**Kick-off: outdoor security patrol robot**

Our dealers look after industrial sites, depots and parks where guards walk the same fence line every night. They want a four-wheeled robot that patrols by itself, watches all round, and comes back to charge. Dealers will install and repair it with hand tools. We plan 100 a year.

**Use**
- Patrol for 20 hours and 30 km on one charge, at up to 8 km/h on level ground.
- Carry 35 kg of the customer's own equipment over the rear of the body.
- Go up and down ramps of 15°, and over kerbs of 120 mm.
- Keep 110 mm clear under the machine, even with any springing fully compressed.
- Turn within 3.4 m, measured to the outer front wheel, without tearing up grass.
- See all round from at least 1.25 m above the ground, by day and night, and detect obstacles ahead.

**Limits**
- At most 1,500 mm long, 880 mm wide (site gates) and 1,750 mm high (vans).
- At most 140 kg without the customer's equipment.
- Rain, dust and 0 to 40 °C. Cameras and electronics to IP65.

**Charging**
- The dock is fixed: 29.2 V, 24 A. Two sprung pins, 56 mm apart across the robot, press up against it about 160 mm above the floor.

**Safety**
- A passer-by must be able to stop it by hand. It must then, or when power fails, hold itself on the ramp.
- One person must be able to push a dead robot away.

**Service**
- Electronics must be reachable without disturbing how the cameras are set.

Layout, materials, processes and suppliers are open.

# The design

## What the ground asks

I design for 124 kg plus 35 kg, 159 kg in all. With the load over the rear, about 69 kg stands on the front axle and 90 kg on the rear.

- **Ramp:** 159 × 9.81 × sin 15° × 0.208 m = 84 N m at the axle, about 90 with rolling resistance.
- **Kerb:** I take three times the static load vertically. At 4 km/h I estimate 1.5 kN rearward on each front wheel and 4.5 kN in a front damper. Both need testing.
- **Energy:** 95 W × 20 h = 1,900 Wh for electronics. At an estimated 37 Wh/km, 30 km takes 1,110 Wh.

## Turning without tearing grass

| Choice | Option | Result |
|---|---|---|
| Steering | Four fixed wheels, skidding | Scrub at friction 0.7: 0.7 × 1,560 N × 0.46 m = 502 N m. This drive's peak gives 274 N × 0.65 m = 178. Loses |
| | **Steered front wheels** | They roll round the turn with little scrub |
| Rear axle | Solid | The outer wheel's path is over 25% longer in the tightest turn, so a tyre scrubs. Loses |
| | Two motors | Pull with one wheel on ice, but if one fails the robot slews. Loses |
| | **One motor, open differential** | A failure stops both wheels; both need grip |
| Springing | Rocking front beam | Keeps four wheels down, but only the tyres soften a kerb for the cameras. Loses |
| | **Front wishbones, rear swing arm** | 60 and 55 mm of wheel travel |

Wheelbase is 920 mm, track 650 mm and tyre diameter 416 mm. Three 12.8 V, 100 Ah batteries lie between the axles. Two in series drive; the third feeds the electronics.

## Drive and brake

A 500 W, 3,000 rpm motor gives 1.6 N m. Two spur stages, 18:90 and 17:87, make 25.6:1.

- **Speed:** 3,000 / 25.6 × π × 0.416 m = 153 m/min, or 9.2 km/h.
- **Torque:** 1.6 × 25.6 × 0.94 = 38 N m rated, 114 peak. The ramp's 90 is therefore a short-time load, guarded by the winding's thermistor.
- **Brake:** 6 × 25.6 = 154 N m against 84. The differential is rated at 200.
- **Teeth:** if the brake slips, the 17-tooth pinion carries 154 / 0.0544 m = 2.8 kN. On 16 × 1.25 mm with form factor 0.3 that is about 470 MPa, hence hardened 42CrMo4.

The motor lies above and behind the axle, which leaves 142 mm under the gear case. The brake closes without current and has a latching hand release for pushing.

## Steering that survives a kerb

A 10 N m gear motor and a 3:1 spur stage give 27 N m, with a peak of 43. Turning the front wheels at rest, while they roll round their kingpins, takes about 0.7 × 677 N × 0.141 m / √8 = 24 N m, or 26 at the shaft. A clutch slips at 50 N m, and the absolute encoder sits on the wheels' side of it, so a slip loses no position. The shaft runs in two bearings 50 mm apart; I estimate 2.2 kN on the lower one, against 3.75 kN static.

The shaft turns ±17°. Arms of 66 and 60 mm turn the wheels a little further, about 18.4° at the outer one: 920 / sin 18.4° + 69 = 2.98 m. The inner one, at about 19.6°, asks for a circle of 3.29 m, so the robot turns between the two.

At full lock the front tyres span about 895 mm, too much for a gate. At the gates on its map the computer must therefore keep the shaft within ±12° and the wheels within about 13.5°: 2 × (256 + 139.5 × cos 13.5° + 184 × sin 13.5°) = about 870 mm. Rising wishbones add up to 2 × 3 = 6 mm.

The tie rods slope less than the wishbones, which keeps their ball ends within 13° of tilt. The price is toe change, an estimated 2.4° at full rebound.

Each front damper hangs between two bulkheads 132 mm apart. Its eye turns on a heat-treated sleeve, because 4.5 kN at midspan bends that to about 430 MPa.

## Eyes above, weather outside

Six cameras stand every 60° at 1,400 mm, and a seventh looks forward at 1,272 mm. A hood carries a stereo pair, a path camera and eight headlight LEDs. Four ultrasonic sensors sit in the nose. Spray reaches their backs and those of the status lamps, so both are bought to IP65.

The electronics box is sealed. Two coolers of 4 W/K and its walls at about 2 W/K shed 80 W at 8 K. The tub below only takes spray and drains.

The mast's table lies under the shell, where nothing could be bolted to it. Four load posts therefore pass through the shell, 150 × 112 mm apart, each over a tube of the frame and on a squeezed foam ring. The equipment's M8 screws go through them into the table, and are 20 mm longer than its plate is thick. With three times its weight pushing sideways 200 mm up, a screw pulls 3 × 343 N × 0.2 m / 0.112 m / 2 = 0.9 kN. The equipment must leave the stop button and the mast's screws free.

## Materials and processes at 100 a year

| Pieces | Material | Process, and what it asks |
|---|---|---|
| Shell, tub, nose, hood, side panels, head | ASA, 3 mm | Formed over plugs: draft, soft corners, drilling jigs |
| Sensor panel | ASA | Injection-moulded; pockets, ribs and screw posts on two sides justify the tool |
| Small covers, bezels | PA12 | Laser-sintered, no tool |
| Frame | 6061-T6 tube, 25 × 25 × 3 | Sawn, welded; sleeves stop bolts crushing it |
| Bulkheads, tables, box | 5052-H32 | Laser, brake |
| Wishbones, swing arm, knuckles | S355 | Sawn tube and bent plate, welded |
| Gear case, steering housing | 6061-T6 | Milled; the case's bearing seats in one set-up |
| Gears, half shafts, eye sleeves | 42CrMo4 | Turned; gears hobbed |
| Mast tube and foot, load posts | 6061-T6 | Turned |
| Upper mast | PVC | Turned; radio passes through it |

Motors, brake, differential, clutch, dampers, wheels, batteries, cameras and power units are bought.

## Leads, assembly and service

Head leads run down inside the mast and hood leads through the hood's floor. Each bundle parts at one plug. Motor leads hang in a loop over the swing arm.

The tub comes up round the welded frame. Then follow the steering unit between its bulkheads, front suspension, rear suspension, nose, batteries, electronics box, shell with hood, load posts, mast and wheels.

For service, four screws and a plug free the mast. Once the customer's equipment and the four load posts are off, two bolts, four screws and a plug free the shell. Four more screws open the box. Head and hood stay closed, so the cameras in each keep their setting to one another.

Pressed bearings and bonded panels would need a workshop. Dealers therefore get them as exchange units that are screwed on: front hub, wishbone, swing arm, transaxle, nose, sensor panel, shell with hood, and mast with head. After a change of panel, shell or head its cameras are set anew. The nose's rear nuts lie under the shell, and the wishbones' front screws behind the nose, so shell and nose come off first for a wishbone. The steering unit comes with its bulkheads, once shell, nose and front suspension are off; the tub comes with its side panels, once steering unit, batteries and rear suspension are off too.

## Check against the brief

| Target | Verdict |
|---|---|
| Size | Met with the wheels straight: 1,340 × 791 × 1,586 mm. At gates a steering limit, not in the model yet, would keep the front tyres within about 876 mm; to be measured under load. **Missed** at full lock elsewhere, where they span about 895 mm |
| Mass, 140 kg | Met on paper: 110 kg specified, 124 kg estimated; to be weighed |
| Payload, 35 kg | Four load posts take the equipment's screws. Not shown for the mast's table: its 105 MPa or so under threefold load is below the 190 at which 5052-H32 yields, but above the 90 left beside welds. The stress there is to be worked out, and the table thickened if it is too high |
| 8 km/h | Met: 9.2 |
| 20 h and 30 km | 3,010 of 3,840 Wh before losses; consumption to be tested |
| Up 15° | Torque met; duration to be tested, on firm ground under both rear tyres |
| Down 15° | **Missed.** Only the rear tyres brake. At 12° about 42% of the laden weight is on them: tan 12° / 0.42 = 0.5 friction. Without the payload their share is smaller; to be tested. Until front brakes are in, the computer must refuse steeper descents |
| Hold on the ramp | Met nose-up, with firm ground under both rear tyres; missed nose-down above 12°, for the same reason |
| 120 mm kerb | **Missed** from rest: the drive's peak of 548 N lifts the laden front wheels over about 45 mm, and the rear ones would need a friction of tan 65° = 2.1. With a run-up, to be tested |
| 110 mm clearance | 127 at the charging contacts, fully compressed, on unloaded tyres. Met if these sink less than 17 mm, which is to be measured |
| 3.4 m turn | Met: 3.0 to 3.3 m; wear on grass to be tested |
| View from 1.25 m | Height met; overlap to be tested with the chosen lenses, and so is obstacle detection. At night the headlight lights only the way ahead; the view to the sides and rear depends on the site's lighting: to be tested where lit, **missed** where dark |
| IP65 | Designed for box, hood and head; to be tested. The ultrasonic sensors and lamps in the nose are bought to IP65 |
| 0 to 40 °C | 40 °C to be tested in sun. At 0 °C the batteries hold less and are at their limit for charging: the hours left are to be worked out from their maker's data |
| Dock | Met: contacts 56 mm apart, 161 mm high; 29.2 V is 2 × 14.6 V for the batteries in series, and the 24 A pass a 30 A fuse and a 50 A diode |
| Stop, push | Stop met: a button behind the mast at 778 mm. Push **missed**: the brake's hand release latches, so that the robot could run away on the ramp, and the front wheels stay as they were last steered |
| Service | The units in the box are reached with head and hood closed. Refitted, though, the mast can turn by 0.3 / 57.5 = 0.3° either way in its screw holes, and the hood a little too, as its bolts have 0.5 mm of play all round. Whether the cameras' setting bears that is to be worked out; if not, both need dowels. **Missed** for the headlight board, which is reached only by taking off the sensor panel with its cameras. For the batteries the box must be unbolted and stood on its side. Hand tools do for what is screwed; pressed bearings and bonded panels are changed as whole units |
| 100 a year | Met: one injection mould; the other pieces need plugs, forms and jigs at most |

## Next

The model that follows has none of these yet; all six hold up its release.

1. Front brakes that slow the robot and close without current: four tyres need tan 15° = 0.27 friction. Torque to be worked out.
2. A release for front and rear brakes together that works only while held, by the person who pushes. A latched one lets the robot run away on the ramp. Where the hand holds it is to be worked out.
3. A hexagon to turn the steering by spanner from outside. With the clutch slipping, the shaft takes up to 50 + 26 = 76 N m. A way to it past dampers and skid plate is to be worked out.
4. Infrared lamps and cameras for the head, within the battery's reserve: (3,840 − 3,010) Wh / 20 h = 41 W before losses. Their number and lenses are to be worked out.
5. A headlight that comes out at the front. Its opening and seal are to be worked out.
6. The buyer's answers. May kerbs need a run-up? If not, larger wheels or four driven ones are to be worked out. May the tyres pass 880 mm away from gates? If not, the track must shrink by 895 + 6 − 880 = 21 mm.

design.py (build123d, millimetres) builds the pieces and their assembly, and ends with product, the parts list, where each made piece names the folder of its shop programs. Its other words: bodies: what moves as one, the first standing still; joins: how the copies of a body hold; joints: a tree, each at 0 in the pose drawn; stops: copies that meet at the end of a range; loops: pins that close a linkage; couples: gears, screws, belts and cables; rolls: how it runs on the floor; springs: their two ends; cables: drawn only; order: each copy with the way it comes from, and how far; show: about six seconds of the product at work; along: threaded on before the wire is fixed; bends: pressed aside as the other moves; carries: the load of its use; yearly: how many are made in a year; spec: the ratings, loads, sizes and flows of such a product; drives: what moves each axis; tools: tool points with their payload. Part 1 of 6:

FILE: design.py
"""Outdoor security patrol robot: a sprung four-wheeler with a driven rear axle, steered front wheels and a camera mast."""

import functools
import itertools
import math

from build123d import *


# x is the robot's left; y runs rearward from the front axle.
WHEELBASE, TRACK = 920, 650

# Wheels: 145/75-8 turf tyres on 8 inch rims
TYRE_D, TREAD_DEEP, TREAD_PITCHES, SHOULDER_L = 416, 7, 46, 45
RIM_SEAT_D, RIM_W, RIM_LIP_D, SPOKES = 203, 96, 232, 5
WHEEL_FACE, WHEEL_DISC, WHEEL_PILOT_D, WHEEL_PCD, HUB_FLANGE_D = 7, 14, 50, 70, 88  # along the axle from the tyre's middle
AXLE_Z = TYRE_D / 2

WALL, BOND, APRON_BOND, SEALANT = 3, 0.18, 0.23, 0.8
OVAL_A, OVAL_B, OVAL_Y, OVAL_Z, OVAL_FULL, RAKE = 369, 586, 421, 520, 2.1, 3.3
BAND, CROWN = 21, 150
PLINTH_Z, PLINTH_A, PLINTH_B = 697, 114, 138
RAMP_Y, RAMP_Z, RAMP_ANGLE = -46, 526, 23
FLOOR_Z, CEILING_Z = 223, 436
CREASE_Z, CREASE_H, CREASE_DEEP = (254, 272), 9, 8  # the step along each flank: its height at the front and at the rear
RIM_FIX, RIM_SCREW_DOWN, RIM_BLOCK_W, RIM_BLOCK_L = [(284, 68), (217, 889)], 9, 20, 36  # screws through the tub's lip hold the shell's rim
MAST_FLOAT = 3  # round the mast's foot: the hood's posts alone locate the shell
TUB_FIX_D = 8  # under wide washers, so that the tub can shrink and grow on the frame
ISOLATOR_X, ISOLATOR_D = 30, 22  # in the wall under the tail
FLANK_X, FLANK_Y, FLANK_DRAFT, FLANK_YAW = 329, 180, 1.5, 1.8
SEAM_Y = -515  # along the rim from the oval's middle: the nose is a piece of its own
NOSE_Y, NOSE_Z, NOSE_RAMP = -208, 228, 22
MOUTH_Y, MOUTH_LEAN = -34, 16
HOOD_FIX, HOOD_FIX_X, HOOD_FIX_PITCH = 135, 45, 80  # up the ramp from its foot
HOOD_POST_Y, HOOD_POST_THREAD = 90, 24  # shell and hood lift off as one: two bolts from behind the front wheels hold their posts on the frame
PLUG_HOLE, SOCKET_FIX, PLUG_H = 40, 56, 36  # the harness parts under the hood and in the mast's foot
SEAL_LEAD_L, SEAL_LEAD_ANGLE = 2, 20  # the cone that squeezes a socket's greased O-ring into its bored hole
GASKET, GASKET_GAP = 1.5, 1.1  # the mast's foam, free and squeezed
VISOR_GAP, VISOR_BEAD = 2, 8  # sealant is gunned in round the visor once that is riveted to the hood clamp
LAMP_Y, LAMP_R, LAMP_W, LAMP_H, LAMP_Z, LAMP_T, LAMP_CORNER, LAMP_GAP = -153, 340, 218, 42, 463, 3, 10, 0.05
SONAR_D, SONAR_Z, SONAR_X = 18, 368, (58, 97)
ANTENNA_Y, ANTENNA_TOP = -48, 936

# Sensor panel: heights above the floor; depths toward the front from its back
PANEL_Y, PANEL_T, RIB_H = -12, 3, 20
PANEL_R = PANEL_T / 2  # in the inside corners between its walls
PANEL_FOAM, PANEL_BOSS, PANEL_BOSS_D = 5, 2.2, 8  # soft foam, squeezed by 36% when the bosses stand on the rivet nuts
PATH_CAMERA_Z, LED_Z, LED_ROWS, LED_PITCH, LED_LENS_D, LED_SCOOP = 835, 784, 32, 37, 20, 5
STEREO_Z, STEREO_BASE, STEREO_DEEP, STEREO_FIX = 686, 120, 26, 50
CONSOLE_Z, CONSOLE_W, CONSOLE_DEEP, HINGE_Z, HINGE_OUT, COVER_TOP = 598, 212, 6, 562, 14, 632
SILL_SCREWS, TOP_SCREWS, EAR_SCREWS = ([(s * x, z) for x, z in pairs for s in (1, -1)] for pairs in ([(44, 561)], [(58, 840)], [(131, 580), (126, 630)]))
BAND_SCREWS, SCREW_WELL_D, LATCH_RECESS = [(s * 57, 627) for s in (1, -1)], 8.4, (36, 9, 1)  # in the band over the console, behind its cover
VISOR_SILL, VISOR_BAR = 572, (621, 637.5)  # the foot of the visor's window, and a bar across it for the band's screws
PANEL_SCREWS = SILL_SCREWS + TOP_SCREWS + BAND_SCREWS + EAR_SCREWS
CAMERA_W, CAMERA_L, CAMERA_FIX, LENS_D, LENS_L, WINDOW_D, WINDOW_T = 30, 18, 22, 14, 19, 26, 2  # M12 lens in a board camera's case
HEADLIGHT_W, HEADLIGHT_H, HEADLIGHT_DEEP, BOARD_T = 156, 54, 15, 1.6

# Mast and head: heights in the head count from HEAD_Z
MAST_Y, MAST_D, MAST_WALL, COLLAR_H, MAST_COLLAR_D = 736, 115, 4, 14, 134
MAST_PCD, MAST_BORE, FOOT_FLOOR, FOOT_H, FOOT_BORE, FOOT_SHOULDER_D = 70, 50, 9, 66, 86, 112  # the foot stays on the frame, and the shell lifts over it
MAST_SEAT_D, MAST_PLAY, MAST_FIX_Z, MAST_FIX_ANGLES = 107.5, 0.1, (26, 54), (135, 225)  # the tube slips over the foot; four screws from behind hold it
LOAD_POST_D, LOAD_FLANGE_D, LOAD_GASKET_D = 20, 36, 34  # the customer's equipment stands on four posts round the mast
RADOME_D, RADOME_WALL, RADOME_Z, RADOME_LAP = 120, 5, 967, 40
MAST_SPIGOT_D, MAST_GROOVE = 114, (111, 30, 32.7)  # turned on the tube; its O-ring's groove: diameter and ends in the lap
HEAD_Z, HEAD_D, CUP_H, CAP_H, DOME_D, DOME_TOP = 1205, 222, 242, 46, 114, 381
NECK_D, NECK_Z, NECK_L, NECK_HOLE, BEZEL_D, BEZEL_PLAY = 113, -6, 22, 82, 56, 0.15
RING_Z, RING_R, EYE_Z, EYE_R, STROBE_Z = 195, 97, 67, 80, 221  # the windows' faces lie at RING_R and EYE_R
CARRIER_Z, CARRIER_T, CARRIER_FIX_R, STROBE_POST, STROBE_BOARD_D = 168, 2, 86, 45, 194
REAR_SCREWS = (120, 180, 240)  # degrees from the front
STROBE_W, STROBE_H, DOME_COLLAR_D, DOME_COLLAR_H, CAP_SEAM = 20, 11, 122, 9, 0.5
STOP_Z, STOP_OUT, STOP_FIX, STOP_HOLE = 778, 76, 56, 26

# Frame: welded square tube round a bay for three batteries
TUBE, FRAME_WALL, TRAY_T, STRUT_Z, STRUT_LEAN = 25, 3, 2, 293, 38
SLEEVE_D, SLEEVE_WALL = {6: 12, 8: 14}, 2.5  # by the bolt: a sleeve keeps it from crushing the tube; its seams lie in countersinks and are dressed flush
BATTERY_W, BATTERY_L, BATTERY_H, TERMINAL_H, TERMINAL_Y = 175, 345, 225, 15, 135
BAY_W, BAY_L, BAY_Y, BEAM_X, BEAM_Z = 534, 354, 458, 75, 462  # takes cases 2 over size in a frame 3 under size
TAIL_FIX_X, BRACKET_FIX_X, DECK_FIX_X, RAIL_FIX_Y = 30, (30, 100, 125), 200, 135
MAST_POST_Y, TABLE_T, HOOD_PLATE_T, HOOD_CLAMP_T = 56, 8, 8, 4
STRAP_T, STRAP_W, PAD_T, PAD_GAP, LINER_T, DRAIN_D = 4, 40, 6, 4, 6, 8

# Electronics box on top of the frame
BOX_W, BOX_L, BOX_H, BOX_T, LID_H, LID_SEAL, LID_GAP = 490, 406, 96, 2, 20, 3, 2
ENTRY_W, ENTRY_H, ENTRY_Z, ENTRY_ROWS = 126, 46, 48, 15
COOLER_W, COOLER_H, COOLER_DEEP, COOLER_X, COOLER_PORT_D, COOLER_PORTS = 140, 66, 80, 165, 44, 68
CONTROL_W, CONTROL_L, CONTROL_POST = 150, 100, 10

# Front suspension
PIVOT_X, PIVOT_Z, KINGPIN_X, ARM_GAP, DROOP = 80, 196, 256, 122, 32
BUMP, REBOUND = 11, 8.5  # degrees of the wishbones
BULKHEAD_Y, BULKHEAD_W, BULKHEAD_Z, BULKHEAD_FIX, BUMPER_FIX_X, BUMPER_T = 66, 186, 172, 45, 62, 3
PLATE, BEND_R = 5, 6.5  # bulkheads, knuckle arms and brackets
BOSS_D, BOSS_L, BUSH_D, PIN_D, PIVOT_PLAY = 22, 24, 16, 14, 0.25  # flanged plain bush 14 x 16 x 12
COLLAR_D, COLLAR_T, PIVOT_HOLE, PIVOT_WASHER_T = 24, 5, 8.2, 2  # a pivot pin stands on its collar
LEG_D, LEG_WALL, LEG_Y, BRACE_D, APEX_D, APEX_SEAT, APEX_FLAT = 18, 1.5, 27, 16, 22, 8, 22
BALL_D, BALL_W, EYE_D, EYE_W, STUD_L, STUD_FREE, BALL_SPACER = 19.05, 14, 28, 10.5, 48, 25, 5  # rod end M10, ISO 12240-4 K, which tilts 13 degrees
SWIVEL_D, SWIVEL_BOSS_D, SWIVEL_NECK, SWIVEL_LIP, BALL_SPACER_D = 26, 36, 20, 1.5, 22  # lower ball joint: spherical bearing ISO 12240-1 K
KNUCKLE_WEB, KNUCKLE_W, KNUCKLE_EAR = 21.5, 80, 40  # from the kingpin to the web; widths of the web and of its ears
KNUCKLE_T, KNUCKLE_BEND_R, KNUCKLE_NECK, KNUCKLE_WING = 8, 12, 20, 28  # the web widens between these two distances from an ear
DAMPER_L, DAMPER_X, DAMPER_LEAN, DAMPER_EYE_W, LUG_T, LUG_GAP, LUG_RISE, LUG_HOLE = 250, 150, 22, 23.6, 3, 24, 25, 10.05
SPRING_D, SPRING_L, SPRING_TOP = 56, 120, 102
FRONT_WIRE, FRONT_COILS, FRONT_FREE, REAR_WIRE, REAR_COILS, REAR_FREE = 7.5, 6, 133, 7, 7, 134
BUMP_RUBBER_D, FRONT_RUBBER_L, REAR_RUBBER_L = 30, 52, 45  # on the dampers' rods; the front ones bear over the last 21 of wheel travel

# Steering: 100:1 gear motor, and a 3:1 spur stage with a slip clutch in a greased pan
STEER_Y, STEER_ARM, STEER_SPREAD, STEER_LOCK, STEER_ARM_T = 20, 66, 18, 17, 8
STEER_TAIL, STEER_TAIL_D, STEER_STOP = 51, 16, STEER_LOCK + 1  # the arm's tail meets the rear bulkhead beyond the driven range
STEER_MODULE, STEER_PINION, STEER_WHEEL, STEER_FACE = 1.5, 18, 54, 14
STEER_Z, STEER_BLOCK_W, STEER_BLOCK_H, STEER_SEAT, STEER_FIX_X, STEER_MOTOR_PCD = 340, 96, 25, 10, 30, 44
TIE_Y, TIE_INNER_Z, TIE_OUTER_Z, TIE_D = -60, 280, 250, 14  # the rods tilt 12 degrees at full rebound
CLUTCH_D, CLUTCH_SEAT_D, CLUTCH_THREAD, CLUTCH_FLANGE, CLUTCH_NUT = 58, 40, 36, 8, 14
PAN_WALL, PAN_FLANGE, PAN_THREAD, STEER_SEAL = 2.5, 5, 10, (22, 32)  # the seal: bore and outside
SUPPORT_D, SUPPORT_T, STEER_FLOAT = 20, 2, 0.3  # rings between the clutch and the inner races; the shaft's end float
ENCODER_D, ENCODER_H, ENCODER_FIX, ENCODER_BORE = 38, 16, 46, 10

# Rear suspension
SWING_Z, SWING_X, SWING_W, SWING_H, SWING_DROP, SWING_BUMP, SWING_REBOUND = 200, 165, 20, 30, 46, 7, 4.5
SWING_WALL, SWING_BRACE_D, SWING_BRACE_AT, REAR_DAMPER_X = 2, 25, 175, 125
REAR_FOOT, REAR_LEAN, DAMPER_HOLE_D = (830, 225), 37, 82  # y and z of the lower eye

# Transaxle: two spur stages and a bevel differential; along the axle from the case's split
CASE_X, CASE_ROOM, CASE_FLOOR, COVER_FLOOR, CASE_WALL, CASE_BOSS_D, CASE_BOSS_H = 60, 36, 12, 5, 6, 64, 90
SOCKET_D, SOCKET_L, PRESS, CASE_THREAD, DOWEL_DEEP, LAY_BOSS_D = 48, 38, 0.09, 12, 9, 38
FAST_MODULE, MOTOR_PINION, FAST_WHEEL, FAST_FACE = 1, 18, 90, (-34, -21)
SLOW_MODULE, LAY_PINION, SLOW_WHEEL, SLOW_FACE = 1.25, 17, 87, (-18, -2)
LAY_ANGLE, MOTOR_ANGLE, BACKLASH, CASE_BLEND = 37, 122, 0.1, 6.5
DIFF_D, DIFF_PCD, DIFF_MIDDLE, HALF_SHAFT_D, SHAFT_END_D, SHAFT_FLATS, FLATS_L = 60, 74, 7, 25, 16, 12, 16
MOTOR_D, MOTOR_L, MOTOR_PILOT_D, MOTOR_PCD, BRAKE_D, BRAKE_L, BRAKE_PCD = 100, 150, 40, 118, 87, 36, 72
MOTOR_EAR_ANGLE, MOTOR_EAR_T, MOTOR_THREAD, MOTOR_SEAL_SEAT = 7, 8, 14, (45.4, 1.5)  # two-bolt flange; the O-ring's recess: diameter and depth
RELEASE_ANGLE, RELEASE_TURN, RELEASE_L, RELEASE_W, RELEASE_Z = -45, 30, 80, 8, (22, 26)  # the brake's hand lever
PAPER, OIL_PLUG_D, BREATHER_D = 0.5, 10, 8  # gasket paper; threads of pitch 1
AXLE_TUBE_D, AXLE_TUBE_WALL, AXLE_SEAT_D, AXLE_BEARING = 50, 8, 47, -45  # the bearing's inner face, from the tyre's middle
AXLE_FLAT, TUBE_PIN_D, TUBE_PIN_L = 21, 8, 14  # the flat on the saddle and the pins in the case take the drive's reaction

# Standard parts
BEARINGS = {"6001": (12, 17.1, 28, 8), "6002": (15, 20.4, 32, 9), "6004": (20, 27, 42, 12), "6005": (25, 32, 47, 12), "6202": (15, 21.4, 35, 11), "6203": (17, 24.4, 40, 12)}  # bore, inner ring, outside, width
TIGHT = 0.02  # a bearing's seat under its outside diameter: N7
SLIP, LEAD_IN, SEAL_W = 0.02, 0.5, 7  # a seat over its diameter, H7; a seat's chamfer; a lip seal's width
DOWEL_SLOT, EDGE_BREAK = (5.6, 5 + SLIP), 0.4  # length and width of the slot that takes the second of two dowels; the chamfer on a milled edge
BRUSHED = 0.2  # cut edges of pieces too long for the tumbler are broken by hand on the brush grinder
PITCH = {3: 0.5, 4: 0.7, 5: 0.8, 6: 1, 8: 1.25, 10: 1.5, 12: 1.75}
CORE = {3: 2.5, 4: 3.3, 5: 4.2, 6: 5, 8: 6.8, 10: 8.5}
CLEAR = {3: 3.4, 4: 4.5, 5: 5.5, 6: 6.6, 8: 9, 10: 10.2}
CAP_HEAD = {3: (5.5, 2.5), 4: (7, 3), 5: (8.5, 4), 6: (10, 5), 8: (13, 6), 10: (16, 8)}  # ISO 4762: head, key
BUTTON_HEAD = {3: (5.7, 1.65, 2), 4: (7.6, 2.2, 2.5), 5: (9.5, 2.75, 3), 6: (10.5, 3.3, 4), 8: (14, 4.4, 5)}  # ISO 7380: head, height, key
LOCK_NUT = {5: (8, 4.7, 6.2), 6: (10, 5.2, 7), 8: (13, 6.8, 9.2), 10: (16, 8.4, 11.4), 12: (18, 10.8, 14.4)}  # ISO 7040: flats, hexagon, height

X, Y, Z = Vector(1, 0, 0), Vector(0, 1, 0), Vector(0, 0, 1)
UP = (Align.CENTER, Align.CENTER, Align.MIN)
DOWN = (Align.CENTER, Align.CENTER, Align.MAX)
BOTH = (1, -1)


def sin(degrees):
    return math.sin(math.radians(degrees))


def cos(degrees):
    return math.cos(math.radians(degrees))


def tan(degrees):
    return math.tan(math.radians(degrees))


def polar(radius, degrees):
    return Vector(radius * cos(degrees), radius * sin(degrees))


def bearing_to(point):
    return math.degrees(math.atan2(point.Y, point.X))


def on(plane, x=None, y=None, z=None):
    """The point of a plane that has the two given coordinates."""
    given, normal = (x, y, z), tuple(plane.z_dir)
    rest = plane.origin.dot(plane.z_dir) - sum(g * n for g, n in zip(given, normal) if g is not None)
    return Vector(*(rest / n if g is None else g for g, n in zip(given, normal)))


def at(origin, z, x=None):
    """A place with its z axis, and x axis if that matters."""
    z = Vector(z).normalized()
    return (Plane(origin, z_dir=z) if x is None else Plane(origin, Vector(x) - z * z.dot(x), z)).location


def up(height):
    return Pos(0, 0, height)


FLIP = Rot(180, 0, 0)

# The covers' planes
RIM = Plane((0, OVAL_Y, OVAL_Z), X, (0, -sin(RAKE), cos(RAKE)))
TUB_RIM = RIM.offset(4)
RAMP = Plane((0, RAMP_Y, RAMP_Z), X, (0, -sin(RAMP_ANGLE), cos(RAMP_ANGLE)))
HOOD_FLOOR = RAMP.offset(WALL + APRON_BOND)
MOUTH = Plane(on(HOOD_FLOOR, 0, MOUTH_Y), X, (0, cos(MOUTH_LEAN), sin(MOUTH_LEAN)))
HOOD_BACK = Plane((0, 48, 903), X, (0, cos(35), sin(35)))
FLANK = Plane((FLANK_X, FLANK_Y, 510), (-tan(FLANK_YAW), 1, 0), (1, tan(FLANK_YAW), -tan(FLANK_DRAFT)))
SIDE_SEAT = FLANK.offset(BOND)
NOSE_FLOOR = Plane((0, NOSE_Y, NOSE_Z), X, (0, -sin(NOSE_RAMP), -cos(NOSE_RAMP)))
NOSE_FRONT = Plane((0, NOSE_Y, NOSE_Z), X, (0, -cos(4), -sin(4)))
NOSE_CHEEK = Plane(on(NOSE_FRONT, x=80, z=388), z_dir=(0.68, -0.73, -0.025))
PANEL = Plane((0, PANEL_Y, 0), X, -Y)
VISOR_BACK = PANEL.offset(-PANEL_BOSS - 1)  # the rivet nuts' heads are 1 high
MAST = Pos(0, MAST_Y, PLINTH_Z)
HEAD = Pos(0, MAST_Y, HEAD_Z)
HEAD_RIM = Plane.XY.offset(CUP_H)

# The frame's levels and members
TRAY_Z = FLOOR_Z + WALL
SILL_Z, DECK_Z = TRAY_Z + TRAY_T, BEAM_Z + TUBE
RAIL_X, FRAME_W, FRAME_L = (BAY_W + TUBE) / 2, BAY_W + 2 * TUBE, BAY_L + 2 * TUBE
CROSS_Y = [BAY_Y - (BAY_L + TUBE) / 2, BAY_Y + (BAY_L + TUBE) / 2]
FRONT_BEAM_L = CROSS_Y[0] - TUBE / 2 + BULKHEAD_Y + PLATE
REAR_BEAM_L = MAST_Y + MAST_POST_Y + TUBE - CROSS_Y[1] - TUBE / 2
TABLE_Z = PLINTH_Z - WALL - TABLE_T
LOAD_POSTS = [Vector(x * BEAM_X, y * MAST_POST_Y) for x in BOTH for y in BOTH]  # from the mast's axis, over the mast posts
HOOD_PLATE = RAMP.location * Pos(0, HOOD_FIX, -WALL - HOOD_PLATE_T)
HOOD_CLAMP = HOOD_PLATE * up(HOOD_PLATE_T + 3 * WALL + APRON_BOND)
HOOD_HOLES = [Pos(x * HOOD_FIX_X, y * HOOD_FIX_PITCH / 2) for x in BOTH for y in BOTH]
HOOD_FEET = [Vector(s * BEAM_X, HOOD_POST_Y, DECK_Z) for s in BOTH]
TUB_SCREWS = [Vector(x * RAIL_X, BAY_Y + y * RAIL_FIX_Y, FLOOR_Z) for x in BOTH for y in BOTH]
TAIL_BOLTS = [Vector(s * TAIL_FIX_X, CROSS_Y[0], FLOOR_Z) for s in BOTH]
BRACKET_BOLTS = [Vector(s * x, CROSS_Y[1], FLOOR_Z) for s in BOTH for x in BRACKET_FIX_X]
BAY_DRAINS = [Vector(x * BATTERY_W / 2, BAY_Y + y * (BAY_L / 2 - 6), FLOOR_Z) for x in BOTH for y in BOTH]
SIDE_DRAINS = [Vector(s * (FRAME_W / 2 + 3), BAY_Y, FLOOR_Z) for s in BOTH]
SOCKET_SCREWS = [Y * s * SOCKET_FIX / 2 for s in BOTH]

# A wishbone's points, from the middle of its pivot axis
PIVOT_SPAN = BOSS_L + 2 + 2 * PIVOT_PLAY
BOSS_Y = BULKHEAD_Y - COLLAR_T - PIVOT_SPAN / 2
ARM_BALL = Vector(KINGPIN_X - PIVOT_X, 0, -DROOP)
APEX = ARM_BALL - X * (STUD_FREE + APEX_SEAT)
LEG = {s: Plane(Y * s * BOSS_Y, way := APEX + Y * s * (LEG_Y - BOSS_Y), way.cross(Y) * s) for s in BOTH}
BRACE = APEX * ((DAMPER_X - PIVOT_X) / APEX.X)
LOWER_BALL = Vector(PIVOT_X, 0, PIVOT_Z) + ARM_BALL
FRONT_FOOT = Vector(PIVOT_X, 0, PIVOT_Z + LUG_RISE) + BRACE
FRONT_TOP = FRONT_FOOT + Vector(-sin(DAMPER_LEAN), 0, cos(DAMPER_LEAN)) * DAMPER_L
KNUCKLE_X = KINGPIN_X + KNUCKLE_WEB + KNUCKLE_T / 2
BALL_LIFT = BALL_W / 2 + BALL_SPACER
TIE_INNER = {s: Vector(s * STEER_SPREAD, STEER_Y - STEER_ARM, TIE_INNER_Z) for s in BOTH}
TIE_OUTER = {s: Vector(s * KNUCKLE_X, TIE_Y, TIE_OUTER_Z) for s in BOTH}
TIE_L = (TIE_OUTER[1] - TIE_INNER[1]).length - 2 * STUD_FREE
STEER = Pos(0, STEER_Y, STEER_Z)
STEER_CENTRES = STEER_MODULE * (STEER_PINION + STEER_WHEEL) / 2
STEER_ARM_Z = TIE_INNER_Z - BALL_LIFT - STEER_ARM_T

# The swing arm's own x runs rearward along it
SWING_PIVOT = Vector(0, CROSS_Y[1], SWING_Z)
SWING_REACH = Vector(WHEELBASE - CROSS_Y[1], AXLE_Z - SWING_Z)
SWING_AXLE = math.sqrt(SWING_REACH.length**2 - SWING_DROP**2)
SWING_SLOPE = bearing_to(SWING_REACH) - bearing_to(Vector(SWING_AXLE, SWING_DROP))
SWING = Plane(SWING_PIVOT, (0, cos(SWING_SLOPE), sin(SWING_SLOPE)), X)
REAR_EYE = Vector(0, *REAR_FOOT)
REAR_WAY = Vector(0, -sin(REAR_LEAN), cos(REAR_LEAN))
REAR_TOP = REAR_EYE + REAR_WAY * DAMPER_L
REAR_CABLE_HOLE = Vector(-35, 775, 371.5)
TAIL_WALL = (Vector(0, 910, 498), Vector(0, 897, 420))
ISOLATOR = at((TAIL_WALL[0] + TAIL_WALL[1]) / 2 + X * ISOLATOR_X, X.cross(TAIL_WALL[1] - TAIL_WALL[0]), X)

# The transaxle's shafts
CASE = at((CASE_X, WHEELBASE, AXLE_Z), X, Y)
COVER = CASE * up(PAPER)  # the gasket gives both shafts their end float
LAY = polar(SLOW_MODULE * (LAY_PINION + SLOW_WHEEL) / 2, LAY_ANGLE)
MOTOR = LAY + polar(FAST_MODULE * (MOTOR_PINION + FAST_WHEEL) / 2, MOTOR_ANGLE)
RATIO = FAST_WHEEL / MOTOR_PINION * SLOW_WHEEL / LAY_PINION
CASE_ROOMS = [(Vector(), 60), (LAY, 50), (MOTOR, 42)]
CASE_SCREWS = [CASE_ROOMS[k][0] + polar(CASE_ROOMS[k][1] + 5, a) for k, a in ((0, 160), (0, 232), (0, 306), (1, -22), (1, 36), (2, 85), (2, 145))]
CASE_DOWELS = [CASE_ROOMS[k][0] + polar(CASE_ROOMS[k][1] + 5, a) for k, a in ((0, 196), (1, 7))]
MOTOR_SCREWS = [polar(s * MOTOR_PCD / 2, MOTOR_EAR_ANGLE) for s in BOTH]
OIL_PLUGS, BREATHER = [Vector(-46, 0), Vector(0, -53)], MOTOR + Y * 28  # filled to the axle's height with 0.4 l of SAE 80W-90; drained at the lowest point
CASE_FACE = CASE_ROOM + CASE_FLOOR


# Sketches and features that several pieces use
def half(*points):
    """The half section of a turned piece from (r, z) points; a third number chamfers that corner."""
    corners = []
    for k, p in enumerate(points):
        here = Vector(p[:2])
        corners += [here + (Vector(q[:2]) - here).normalized() * p[2] for q in (points[k - 1], points[(k + 1) % len(points)])] if len(p) > 2 else [here]
    return Plane.XZ * Face(Wire.make_polygon(corners))


def outline(*points):
    """A flat face through (x, y) points; a third number rounds that corner."""
    face = Face(Wire.make_polygon([p[:2] for p in points]))
    for p in points:
        if len(p) > 2:
            face = face.fillet_2d(p[2], [face.vertices().sort_by_distance(p[:2])[0]])
    return face if face.normal_at().Z > 0 else -face


def symmetric(*points):
    """An outline from its half at x > 0."""
    return outline(*points, *((-p[0], *p[1:]) for p in points[::-1]))


def bent(t, r, *points):
    """The edge view of bent sheet from the corners of its middle line; r is the inside radius."""
    points = [Vector(p) for p in points]
    ways = [(q - p).normalized() for p, q in zip(points, points[1:])]
    sides = []
    for side in BOTH:
        sides.append([])
        for p, a, b in zip(points, ways[:1] + ways, ways + ways[-1:]):
            corner = p + Z.cross(a + b) * (side * t / 2 / (1 + a.dot(b)))
            turn = a.cross(b).Z * side
            sides[-1].append((corner.X, corner.Y, r if turn > 0 else r + t) if abs(turn) > 1e-9 else (corner.X, corner.Y))
    return outline(*sides[0], *sides[1][::-1])


def belt(*circles):
    """The face inside a belt round (centre, radius) circles, given anticlockwise."""
    circles = [(Vector(c), r) for c, r in circles]
    runs = []
    for (a, ra), (b, rb) in zip(circles, circles[1:] + circles[:1]):
        runs.append(bearing_to(b - a) - math.degrees(math.acos((ra - rb) / (b - a).length)))
    edges = []
    for k, (c, r) in enumerate(circles):
        start, sweep, (next_c, next_r) = runs[k - 1], (runs[k] - runs[k - 1]) % 360, circles[(k + 1) % len(circles)]
        edges.append(Edge.make_three_point_arc(*(c + polar(r, start + sweep * f) for f in (0, 0.5, 1))))
        edges.append(Edge.make_line(c + polar(r, runs[k]), next_c + polar(next_r, runs[k])))
    return Face(Wire(edges))


def teeth(module, count):
    """An involute spur wheel, 20 degrees, with a tooth on +x."""
    pitch_r = module * count / 2
    base, root, tip = pitch_r * cos(20), pitch_r - 1.25 * module, pitch_r + module

    def flank(r):
        pressure = math.acos(min(base / r, 1))
        return math.degrees((math.pi * module - BACKLASH) / 4 / pitch_r + tan(20) - math.radians(20) - math.tan(pressure) + pressure)

    low, edges = max(base, root), []
    for k in range(count):
        middle = 360 * k / count
        for s in BOTH:
            edges.append(Edge.make_three_point_arc(*(polar(r, middle + s * flank(r)) for r in (low, (low + tip) / 2, tip))))
            if low > root:
                edges.append(Edge.make_line(*(polar(r, middle + s * flank(r)) for r in (root, low))))
        edges.append(Edge.make_line(*(polar(tip, middle + s * flank(tip)) for s in BOTH)))
        edges.append(Edge.make_line(polar(root, middle + flank(root)), polar(root, middle + 360 / count - flank(root))))
    face = Face(Wire(edges))
    return face if face.normal_at().Z > 0 else -face


def meshed(turn, count, toward, mate):
    """The turn that puts a wheel of mate teeth in mesh with one of count teeth, from which it lies toward."""
    return toward + 180 + ((toward - turn) * count / 360 % 1 - 0.5) * 360 / mate


def bore(start, way, d, depth):
    return Solid.make_cylinder(d / 2, depth, Plane(start, z_dir=way))


def tapped(start, way, d, depth):
    """A blind tapped hole: the thread at its major diameter, then the core hole with the drill's point."""
    core, deep = CORE[d] / 2, depth + 3 * PITCH[d]
    section = half((0, 0), (d / 2, 0), (d / 2, depth), (core, depth), (core, deep), (0, deep + core / tan(70)))
    return at(start, way) * Solid.revolve(section, 360, Axis.Z)


def lead_in(start, way, d):
    """The chamfer at the mouth of a bore."""
    return Solid.make_cone(d / 2 + LEAD_IN, d / 2, LEAD_IN, Plane(start, z_dir=way))


def seal_bore(length):
    """A harness socket's hole, from the face z = 0 that its O-ring enters by."""
    r = PLUG_HOLE / 2
    return Solid.revolve(half((0, 0), (r + SEAL_LEAD_L * tan(SEAL_LEAD_ANGLE), 0), (r, SEAL_LEAD_L), (r, length), (0, length)), 360, Axis.Z)


def dowel_slot(dowels, more=0):
    """Round the second dowel, and pointing at the first, so that their distance may scatter."""
    with BuildSketch() as slot:
        with Locations(Location(dowels[1], bearing_to(dowels[1] - dowels[0]))):
            SlotOverall(*(size + 2 * more for size in DOWEL_SLOT))
    return slot.face()


def cut(*solids, frame=None):
    """Takes solids from the piece that is being built; frame is the piece's own place, if they stand in the robot's."""
    add([frame.inverse() * s if frame else s for s in solids], mode=Mode.SUBTRACT)


def rim_of(sheet, t):
    """The edges between a sheet's two sides and its cut faces."""
    cut_faces = [face for face in sheet.faces() if any(edge.length < 1.5 * t and edge.geom_type == GeomType.LINE for edge in face.edges())]
    edges = [edge for face in cut_faces for edge in face.edges()]
    return [edge for edge in edges if sum(edge.is_same(other) for other in edges) == 1]


def lying_at(edges, z):
    return [edge for edge in edges if abs((edge @ 0).Z - z) + abs((edge @ 1).Z - z) < 1e-3]


def ring(inside, outside, length):
    with BuildPart() as part:
        Cylinder(outside / 2, length, align=UP)
        Hole(inside / 2)
    return part.part


def box_section(w, h, wall):
    with BuildSketch() as section:
        RectangleRounded(w, h, wall + 0.5)
        RectangleRounded(w - 2 * wall, h - 2 * wall, 0.5, mode=Mode.SUBTRACT)
    return section.sketch


# A formed cover is a net of rings, from its rim to a flat cap. Its surface rounds off the net's corners.
def tightened(points, crisp):
    """Two more points beside each corner that crisp names, so that it is rounded over that length only."""
    out = []
    for k, p in enumerate(points):
        beside = [p + (q - p) * min(2 * crisp[k] / (q - p).length, 0.45) for q in (points[k - 1], points[(k + 1) % len(points)])] if k in crisp else []
        out += [beside[0], p, beside[1]] if beside else [p]
    return out


def net(rings, frame, rows, columns, mirrored=True):
    """The rings in the cover's own frame. rows, columns: the crisp corners and their radii. Mirrored rings are given for x >= 0."""
    rings = [[Vector(p) for p in points] for points in rings]
    if mirrored:
        count = 2 * len(rings[0]) - 2
        rings = [points + [Vector(-p.X, p.Y, p.Z) for p in points[-2:0:-1]] for points in rings]
        columns = columns | {count - k: r for k, r in columns.items()}
    rings = [tightened([frame.to_local_coords(p) for p in points], columns) for points in rings]
    return [list(points) for points in zip(*(tightened(line, rows) for line in zip(*rings)))]


def inset(rings, depth):
    """The net that lies depth further in, with its rim on z = 0."""
    count = len(rings[0])
    normals = [[(b[(j + 1) % count] - a[j]).cross(b[j] - a[(j + 1) % count]).normalized() for j in range(count)] for a, b in zip(rings, rings[1:])]
    inward = -depth if normals[-1][0].Z * rings[-1][0].Z > 0 else depth
    steps = {}
    for i, j in itertools.product(range(len(rings)), range(count)):
        round_it = [row[k] for row in normals[max(i - 1, 0) : i + 1] for k in (j - 1, j)]
        steps[i, j] = sum(round_it, Vector()).normalized() * inward
        for _ in range(4):
            steps[i, j] += sum((n * (inward - n.dot(steps[i, j])) for n in round_it), Vector()) / len(round_it)
    out = [[p + steps[i, j] for j, p in enumerate(points)] for i, points in enumerate(rings)]
    inner = list(itertools.product(range(1, len(rings) - 1), range(count)))
    for i, j in steps:  # a corner's radius shrinks with the depth
        for beside in ([(i, (j - 1) % count), (i, (j + 1) % count)], [(i - 1, j), (i + 1, j)]):
            if all(key in steps for key in beside):
                before, after = ((rings[a][b] - rings[i][j]).normalized() for a, b in beside)
                if before.dot(after) < -0.999999:
                    out[i][j] -= after * sum((steps[key] - steps[i, j]).dot(after) for key in beside) * 0.9
    for i, j in inner:  # the wall keeps its thickness in the corners
        (point, normal), (below, _) = patch_middle(rings, i, j), patch_middle(out, i, j)
        if abs(excess := (below - point).dot(normal) - inward) > 0.1:
            out[i][j] -= normal * excess
    out[0] = [p + (q - p) * (p.Z / (p.Z - q.Z)) for p, q in zip(*out[:2])]
    return out


def patch_middle(rings, i, j):
    """Point and normal of the surface over a point of its net."""
    rows = [[points[(j + k) % len(points)] for k in (-1, 0, 1)] for points in rings[i - 1 : i + 2]]
    down, across = ([(a + b * 6 + c) / 8 for a, b, c in lines] for lines in (rows, zip(*rows)))
    return (down[0] + down[1] * 6 + down[2]) / 8, (down[2] - down[0]).cross(across[0] - across[2]).normalized()


def surface(rings):
    """The faces over a net with its cap, and their rim."""
    count, last = len(rings[0]), len(rings) - 2
    arcs = [[((row[j - 1] + row[j]) / 2, row[j], (row[j] + row[(j + 1) % count]) / 2) for j in range(count)] for row in rings]
    faces = []
    for i in range(1, last + 1):
        for before, here, after in zip(*arcs[i - 1 : i + 2]):
            start = before if i == 1 else [(p + q) / 2 for p, q in zip(before, here)]
            end = after if i == last else [(p + q) / 2 for p, q in zip(here, after)]
            faces.append(Face.make_bezier_surface([start, here, end]))
    rim, cap = (Wire([Edge.make_bezier(*arc) for arc in arcs[k]]) for k in (0, -1))
    return faces + [Face(cap)], rim


def closed(faces):
    solid = Solid(Shell(faces))
    return solid if solid.volume > 0 else Solid(solid.wrapped.Reversed())


def skin(rings, depth=0, wall=WALL):
    """A cover of one wall, whose outside lies depth under the net."""
    (outer, rim), (inner, hole) = surface(inset(rings, depth)), surface(inset(rings, depth + wall))
    return closed([*outer, *inner, Face(rim, [hole])])


def filled(rings, depth):
    """All that lies depth under the net."""
    faces, rim = surface(inset(rings, depth))
    return closed([*faces, Face(rim)])


# Body covers
def oval(angle, a, b, y, full):
    """A net point of an oval in plan, in steps of 15 degrees from the front."""
    across, along = (math.copysign(abs(round(v, 9)) ** (2 / full), v) / cos(7.5) for v in (sin(angle), cos(angle)))
    return a * across, y - b * along


def dome(x, y):
    """The point of the upper shell's crown over x, y."""
    reach = (abs(x / OVAL_A) ** OVAL_FULL + abs((y - OVAL_Y) / OVAL_B) ** OVAL_FULL) ** (2 / OVAL_FULL)
    return on(RIM, x, y) + Z * (BAND + CROWN * (1 - reach))


@functools.cache
def shell_net():
    shelf = RAMP_Z
    front = [  # from the shelf over the hood's ramp to the crown, at 0, 15, 30 and 45 degrees
        [(0, -112, shelf), (0, -62, shelf), on(RAMP, 0, RAMP_Y), on(RAMP, 0, -30), on(RAMP, 0, 170), on(RAMP, 0, 215), (0, 400, 672), (0, 490, 692)],
        [(92, -104, shelf), (95, -62, shelf), on(RAMP, 97, RAMP_Y), on(RAMP, 98, -30), on(RAMP, 85, 170), on(RAMP, 80, 215), (55, 402, 672), (42, 494, 691)],
        [(178, -74, shelf - 3), (185, -60, shelf), on(RAMP, 192, RAMP_Y), on(RAMP, 196, -30), on(RAMP, 172, 165), (160, 212, 630), (112, 405, 670), (85, 502, 685)],
        [(257, 2, 528), (254, 16, 535), (251, 32, 543), (247, 52, 553), dome(225, 185), dome(213, 250), dome(168, 425), dome(135, 525)],
    ]
    lines = []
    for k, angle in enumerate(range(0, 181, 15)):
        rim = on(RIM, *oval(angle, OVAL_A, OVAL_B, OVAL_Y, OVAL_FULL))
        band = on(RIM.offset((12, 13, 16)[k] if k < 3 else BAND), *oval(angle, OVAL_A - 3, OVAL_B - 3, OVAL_Y, OVAL_FULL))
        foot = dome(*oval(angle, PLINTH_A + 22, PLINTH_B + 20, MAST_Y, 2.6))
        top, flat = ((*oval(angle, PLINTH_A - less, PLINTH_B - less, MAST_Y, 2.6), PLINTH_Z) for less in (0, 30))
        steps = (band + (foot - band) * (n / 9) ** {4: 1.6, 5: 1.25}.get(k, 1) for n in range(1, 9))
        lines.append([rim, band, *(front[k] if k < 4 else [dome(p.X, p.Y) for p in steps]), foot, top, flat])
    return net(zip(*lines), RIM, {1: 6, 11: 6}, {})


HOOD_BORES = [*((HOOD_PLATE * p, CLEAR[6]) for p in HOOD_HOLES), (HOOD_PLATE, PLUG_HOLE)]


def hood_fixings():
    """The holes for the hood's four screws and its plug, through the hood's floor, apron and shell."""
    return [place * bore((0, 0, 0), Z, d, 20) for place, d in HOOD_BORES]


MAST_HOLE = FOOT_SHOULDER_D + 2 * MAST_FLOAT
LOAD_POST_HOLE = LOAD_POST_D + 2 * MAST_FLOAT


def make_shell():
    with BuildPart() as shell:
        add(skin(shell_net()))
        cut(*hood_fixings(), bore(MAST.position - Z * 10, Z, MAST_HOLE, 20), frame=RIM.location)
        cut(*(bore(MAST.position + p - Z * 10, Z, LOAD_POST_HOLE, 20) for p in LOAD_POSTS), frame=RIM.location)
    return shell.part


APRON_W, APRON_CORNER, APRON_EDGE = 444, -440, 13  # in the rim's plane; the front edge is trimmed level and its corners are sharp


def apron_plan():
    with BuildSketch() as plan:
        with BuildLine():
            Polyline(*((x * APRON_W / 2, y) for x, y in ((-1, APRON_CORNER), (-1, -600), (1, -600), (1, APRON_CORNER))))
            flank = Line((APRON_W / 2, APRON_CORNER), (150, -70))
            mirror(flank, Plane.YZ)
            TangentArc(flank @ 1, (-150, -70), tangent=flank % 1)
        make_face()
    return plan.sketch


def make_apron():
    with BuildPart() as apron:
        add(skin(shell_net(), -WALL - APRON_BOND))
        extrude(up(APRON_EDGE) * apron_plan(), 300, dir=Z, mode=Mode.INTERSECT)
        cut(*hood_fixings(), frame=RIM.location)
    return apron.part


@functools.cache
def tub_net():
    def rim(x, y, lip=20):
        top = on(TUB_RIM, x, y)
        return top, top + Vector(-x / 200, (OVAL_Y - y) / 300 + lip * tan(RAKE), -lip)

    def flank(*points):
        return [on(FLANK, y=y, z=z) for y, z in points]

    def flank_rim(y, run):
        return flank((y, on(TUB_RIM, 0, y).Z), (y + run, on(TUB_RIM, 0, y).Z - 20))

    low, top = FLOOR_Z, CEILING_Z
    lines = [  # from the rim to the floor: front deck, front arch, flank, rear arch, tail
        [*rim(0, -153), (0, -120, top), (0, 105, top), (0, 135, 400), (0, 195, 330), (0, 240, low), (0, 320, low)],
        [*rim(110, -139), (85, -112, top), (60, 105, top), (60, 135, 400), (60, 195, 330), (60, 240, low), (40, 320, low)],
        [*rim(207, -64), (135, -55, top), (120, 105, top), (116, 138, 400), (112, 198, 330), (108, 240, low), (80, 320, low)],
        [*rim(268, 30), (165, 55, top + 4), (150, 135, top), (146, 170, 400), (143, 220, 330), (140, 242, low), (110, 322, low)],
        [*rim(300, 105), (220, 135, 452), (200, 174, top), (195, 202, 400), (190, 232, 330), (188, 245, low), (145, 324, low)],
        [*rim(320, 152), (295, 168, 466), (280, 190, top), (275, 214, 400), (272, 241, 330), (270, 248, low), (190, 330, low)],
        [*flank_rim(172, 2), *flank((182, 466), (204, top), (224, 400), (246, 330), (252, low)), (230, 345, low)],
        [*flank_rim(738, -1), *flank((733, 498), (718, 450), (700, 405), (680, 330), (675, low)), (230, 560, low)],
        [*rim(282, 790), (272, 765, 496), (262, 738, 445), (258, 712, 405), (254, 684, 330), (250, 675, low), (195, 575, low)],
        [*rim(246, 855, 26), (206, 822, 496), (200, 800, 432), (198, 775, 408), (194, 702, 328), (190, 675, low), (155, 585, low)],
        [*rim(188, 923, 34), (183, 903, 498), (180, 893, 420), (178, 834, 416), (175, 712, 324), (170, 675, low), (130, 590, low)],
        [*rim(100, 978, 38), (95, 910, 498), (92, 897, 420), (90, 834, 416), (90, 712, 324), (90, 675, low), (70, 592, low)],
        [*rim(0, 996, 40), *TAIL_WALL, (0, 834, 416), (0, 712, 324), (0, 675, low), (0, 592, low)],
    ]
    for k, line in enumerate(lines):  # the flanks step in above the floor
        wall, foot, step = Vector(line[5]), Vector(line[6]), X * CREASE_DEEP * (k in (6, 7))
        crease = CREASE_Z[k > 6 or k < 5]
        upper, lower = (foot + (wall - foot) * ((crease - down - low) / (wall.Z - low)) for down in (0, CREASE_H))
        line[6:7] = [upper, lower - step, foot - step]
    return net(zip(*lines), TUB_RIM, {1: 8, 2: 14, 3: 12, 6: 4, 7: 4, 8: 12}, {6: 14, 7: 14})


def on_lip(x, y):
    """A screw's place on the outside of the tub's lip, near x, y; its own y is up."""
    rim, below = ([TUB_RIM.from_local_coords(p) for p in points] for points in tub_net()[:2])
    k = min(range(len(rim)), key=lambda k: (rim[k - 1] + rim[k] - on(TUB_RIM, x, y) * 2).length)
    top = (rim[k - 1] + rim[k]) / 2
    down = ((below[k - 1] + below[k]) / 2 - top).normalized()
    out = down.cross(rim[k] - rim[k - 1])
    return at(top + down * RIM_SCREW_DOWN, out, out.cross(down))


RIM_SCREWS = [on_lip(s * x, y) for x, y in RIM_FIX for s in BOTH]
RIM_BLOCK_PLAY = 0.1


def under_shell(blank, place):
    """A block cut off at the shell's inside, to which it is bonded."""
    with BuildPart() as block:
        add(blank)
        cut(RIM.location * skin(shell_net(), 0, WALL + BOND), frame=place)
    return block.solids().sort_by_distance((0, 0, 0))[0]


def rim_block(k):
    """Hangs inside the tub's lip, and takes a heat-set insert M4."""
    face = -WALL - RIM_BLOCK_PLAY
    with BuildPart() as blank:
        with BuildSketch(Plane((0, -5, face - RIM_BLOCK_L / 2), Z, Y)):
            SlotOverall(RIM_BLOCK_L, RIM_BLOCK_W)
        extrude(amount=80)
        chamfer(blank.edges().group_by(Axis.Y)[0], 1)
        cut(bore((0, 0, 0), -Z, 5, 13))
    return under_shell(blank.part, RIM_SCREWS[k])


def make_front_left_rim_block():
    return rim_block(0)


def make_front_right_rim_block():
    return rim_block(1)


def make_rear_left_rim_block():
    return rim_block(2)


def make_rear_right_rim_block():
    return rim_block(3)


NOSE_GUIDE, GUIDE_PLAY, GUIDE_SWEEP = Pos(0, LAMP_Y + LAMP_R, LAMP_Z + 16), 0.8, 16


def make_nose_guide():
    """A fork under the shell that takes the nose's upper edge."""
    inside, outside = LAMP_R - WALL - GUIDE_PLAY, LAMP_R + GUIDE_PLAY
    fork = half((inside - 10, 0), (inside, 0, 2), (inside, 13.5), (outside, 13.5), (outside, 7, 1), (outside + 4, 7), (outside + 4, 60), (inside - 10, 60))
    with BuildPart() as blank:
        revolve(Rot(0, 0, -90 - GUIDE_SWEEP / 2) * fork, Axis.Z, GUIDE_SWEEP)
    return under_shell(blank.part, NOSE_GUIDE)


def tub_notch():
    """The opening for the bulkheads and front dampers, in plan."""
    return symmetric((104, 102, 15), (104, 38, 10), (164, 38, 20), (164, -38, 20), (104, -38, 10), (104, -125))


def tub_holes():
    """Place, diameter and depth."""
    sizes = ((TUB_SCREWS, TUB_FIX_D), (TAIL_BOLTS + BRACKET_BOLTS, SLEEVE_D[8] + 2), (BAY_DRAINS, DRAIN_D))
    floor = [(Pos(p), d, WALL + 1) for points, d in sizes for p in points] + [(Pos(p), DRAIN_D, 3 * WALL) for p in SIDE_DRAINS]
    dampers = [(at(REAR_EYE + X * s * REAR_DAMPER_X + REAR_WAY * 110, REAR_WAY), DAMPER_HOLE_D, 70) for s in BOTH]
    walls = [(place * FLIP, d, WALL + 1) for places, d in ((RIM_SCREWS, CLEAR[4]), ([ISOLATOR], ISOLATOR_D + 0.5)) for place in places]
    return [*floor, *dampers, *walls, (at(REAR_CABLE_HOLE - REAR_WAY * 4, REAR_WAY), 32, 12)]


def make_tub():
    with BuildPart() as tub:
        add(skin(tub_net()))
        split(bisect_by=Plane(Y * (SEAM_Y + SEALANT), z_dir=Y))
        cut(Solid.extrude(up(CEILING_Z - 15) * tub_notch(), Z * 90), *(place * bore(-Z, Z, d, depth + 1) for place, d, depth in tub_holes()), frame=TUB_RIM.location)
    return tub.part


def lamp_point(x, z):
    return Vector(x, LAMP_Y + LAMP_R - math.sqrt(LAMP_R**2 - x**2), z)

@functools.cache
def nose_net():
    def band(z):
        return [lamp_point(x, z) - Y * proud for x, proud in ((0, 0.7), (45, 0.7), (90, 0.2), (126, 0.7))]

    def face(z):
        front = [on(NOSE_FRONT, x=x, z=z) for x in (0, 45)]
        return [*front, on(NOSE_CHEEK, y=front[0].Y, z=z)]

    def floor(x, y):
        return on(NOSE_FLOOR, x, y)

    chin = floor(0, NOSE_Y + 22)
    rings = [
        [on(TUB_RIM, p.X, p.Y) for p in (*band(0), Vector(215, -62), Vector(215, 0), Vector(0, 0))],
        [*band(470), (207, -62, 472), (207, -2, 476), (0, -2, 476)],
        [*band(434), (142, -62, 434), (142, -4, 434), (0, -4, 434)],
        [*face(390), on(NOSE_CHEEK, x=114, z=390), (121, -62, 390), (121, -6, 390), (0, -6, 390)],
        [*face(NOSE_Z), on(NOSE_CHEEK, y=chin.Y, z=chin.Z), floor(114, -62), floor(114, -8), floor(0, -8)],
        [floor(0, -170), floor(25, -170), floor(50, -168), floor(62, -155), floor(70, -75), floor(70, -40), floor(0, -40)],
    ]
    return net(rings, TUB_RIM, {2: 7, 3: 11, 4: 7}, {2: 6, 3: 7})


SONARS = [at(on(plane, x=x, z=SONAR_Z), plane.z_dir) for plane, x in zip((NOSE_FRONT, NOSE_CHEEK), SONAR_X)]
SONARS += [at((-p.position.X, p.position.Y, SONAR_Z), Plane(p).z_dir - X * 2 * Plane(p).z_dir.X) for p in SONARS]
STATUS_LEDS = [at(p := lamp_point(x, LAMP_Z), p - Vector(0, LAMP_Y + LAMP_R, LAMP_Z)) * up(-1.5) for x in (-66, 0, 66)]
NOSE_SCREWS = [NOSE_FLOOR.location * Pos(s * 55, -down) for s in BOTH for down in (35, 110)]
NOSE_HOLES = [(SONARS + STATUS_LEDS, SONAR_D + 0.2), (NOSE_SCREWS, CLEAR[5])]


def make_nose():
    with BuildPart() as nose:
        add(skin(nose_net()))
        split(bisect_by=Plane(Y * SEAM_Y, z_dir=-Y))
        for places, d in NOSE_HOLES:
            cut(*(p * bore(Z * 4, -Z, d, 10) for p in places), frame=TUB_RIM.location)
    return nose.part


def make_status_lens():
    inside, sweep = LAMP_R + LAMP_GAP, math.degrees(LAMP_W / LAMP_R)
    with BuildPart() as lens:
        revolve(Rot(0, 0, -90 - sweep / 2) * half((inside, 0), (inside + LAMP_T, 0), (inside + LAMP_T, LAMP_H), (inside, LAMP_H)), Axis.Z, sweep)
        fillet(lens.edges().filter_by(GeomType.LINE).group_by(Axis.Z)[0], LAMP_CORNER)
    return lens.part


@functools.cache
def side_panel_net():
    def bulge(y, z):
        return Vector(386 - 44 * ((y - 450) / 280) ** 2 - (y - 450) * tan(FLANK_YAW) - 0.13 * (495 - z), y, z)

    edge = [(196, 462), (250, 392), (322, 303), (400, 299), (490, 305), (575, 317), (655, 335), (690, 415), (722, 496)]
    edge += [(y, on(RIM, 0, y).Z - 5) for y in (700, 610, 520, 430, 340, 260, 205)]
    middle = Vector(450, 425)
    brow = [Vector(y, z - 14 * (k > 8)) for k, (y, z) in enumerate(edge)]
    brow = [p + (middle - p).normalized() * 7 for p in brow]
    flat = Plane(bulge(middle.X, middle.Y), z_dir=(1, tan(FLANK_YAW), -0.13))
    rings = [[on(SIDE_SEAT, y=y, z=z) for y, z in edge]]
    rings += [[bulge(*tuple(middle + (p - middle) * f)[:2]) for p in brow] for f in (1, 0.6, 0.3)]
    rings += [[on(flat, y=q.X, z=q.Y) for p in brow for q in [middle + (p - middle) * f]] for f in (0.1, 0.04)]
    return net(rings, SIDE_SEAT, {1: 9}, {}, mirrored=False)


def make_left_side_panel():
    with BuildPart() as panel:
        add(skin(side_panel_net()))
    return panel.part


def make_right_side_panel():
    with BuildPart() as panel:
        mirror(skin(side_panel_net()), Plane.YZ)
    return panel.part


HOOD_CORNERS = {1: 10, 3: 20}
ANTENNA_LEAD = Vector(0, ANTENNA_Y + 34, 915)  # through the roof


def hood_edges():
    """Half of the hood's mouth and of its rear edge, from the floor's middle to the roof's."""
    mouth = [MOUTH.origin, MOUTH.origin + X * 176, *(on(MOUTH, x=x, z=z) for x, z in ((155, 725), (105, 910), (0, 924)))]
    back = [on(HOOD_FLOOR, 0, 187), on(HOOD_FLOOR, 156, 178), *(on(HOOD_BACK, x=x, z=z) for x, z in ((146, 722), (101, 898), (0, 908)))]
    return mouth, back


@functools.cache
def hood_net():
    knee = [on(HOOD_BACK, x=x, z=z) for x, z in ((0, 706), (96, 708), (92, 760), (60, 858), (0, 862))]
    flat = [on(HOOD_BACK, x=x, z=z) for x, z in ((0, 760), (45, 760), (42, 790), (30, 825), (0, 826))]
    return net([*hood_edges(), knee, flat], MOUTH, {1: 22}, HOOD_CORNERS)


def make_hood():
    with BuildPart() as hood:
        add(skin(hood_net()))
        cut(*hood_fixings(), bore(ANTENNA_LEAD - Z * 20, Z, 10, 30), frame=MOUTH.location)
    return hood.part


@functools.cache
def visor_net():
    mouth, back = hood_edges()
    deep = VISOR_BACK.origin.Y + 2 * WALL + VISOR_GAP
    lip = [p + (q - p) * 0.055 for p, q in zip(mouth, back)]
    seat = [on(HOOD_FLOOR, 0, deep), on(HOOD_FLOOR, 160, deep), (126, deep, 715), (90, deep, 874), (0, deep, 879)]
    flat = [(0, deep, 640), (70, deep, 640), (55, deep, 720), (35, deep, 800), (0, deep, 800)]
    return net([mouth, lip, seat, flat], MOUTH, {2: 10}, HOOD_CORNERS)


def visor_window(sill=VISOR_SILL):
    """The opening behind the sensor panel."""
    return symmetric((108, sill, 6), (108, 650, 20), (100, 715, 20), (83, 824, 8), (46, 824, 6), (46, 851, 6))


def visor_windows():
    return [symmetric((108, VISOR_SILL, 6), (108, VISOR_BAR[0], 6)), visor_window(VISOR_BAR[1])]


def make_visor():
    with BuildPart() as visor:
        add(skin(visor_net(), WALL + VISOR_GAP))
        windows = [Solid.extrude(up(2) * window, -Z * 8) for window in visor_windows()]
        cut(*(VISOR_BACK.location * s for s in [*windows, *(bore((x, z, 2), -Z, 6, 8) for x, z in PANEL_SCREWS)]), frame=MOUTH.location)
    return visor.part


def make_panel_gasket():
    """Between the visor and the sensor panel."""
    with BuildPart() as gasket:
        with BuildSketch():
            add(Face(panel_outline().outer_wire().offset_2d(-1)))
            add(visor_window(), mode=Mode.SUBTRACT)
            with Locations(*PANEL_SCREWS):
                Circle(4.6, mode=Mode.SUBTRACT)
        extrude(amount=PANEL_FOAM)
    return gasket.part


def make_visor_sealant():
    """Between the visor's lip and the hood."""
    with BuildPart() as bead:
        add(skin(hood_net(), WALL, VISOR_GAP))
        split(bisect_by=Plane.XY.offset(VISOR_BEAD), keep=Keep.BOTTOM)
    return bead.part
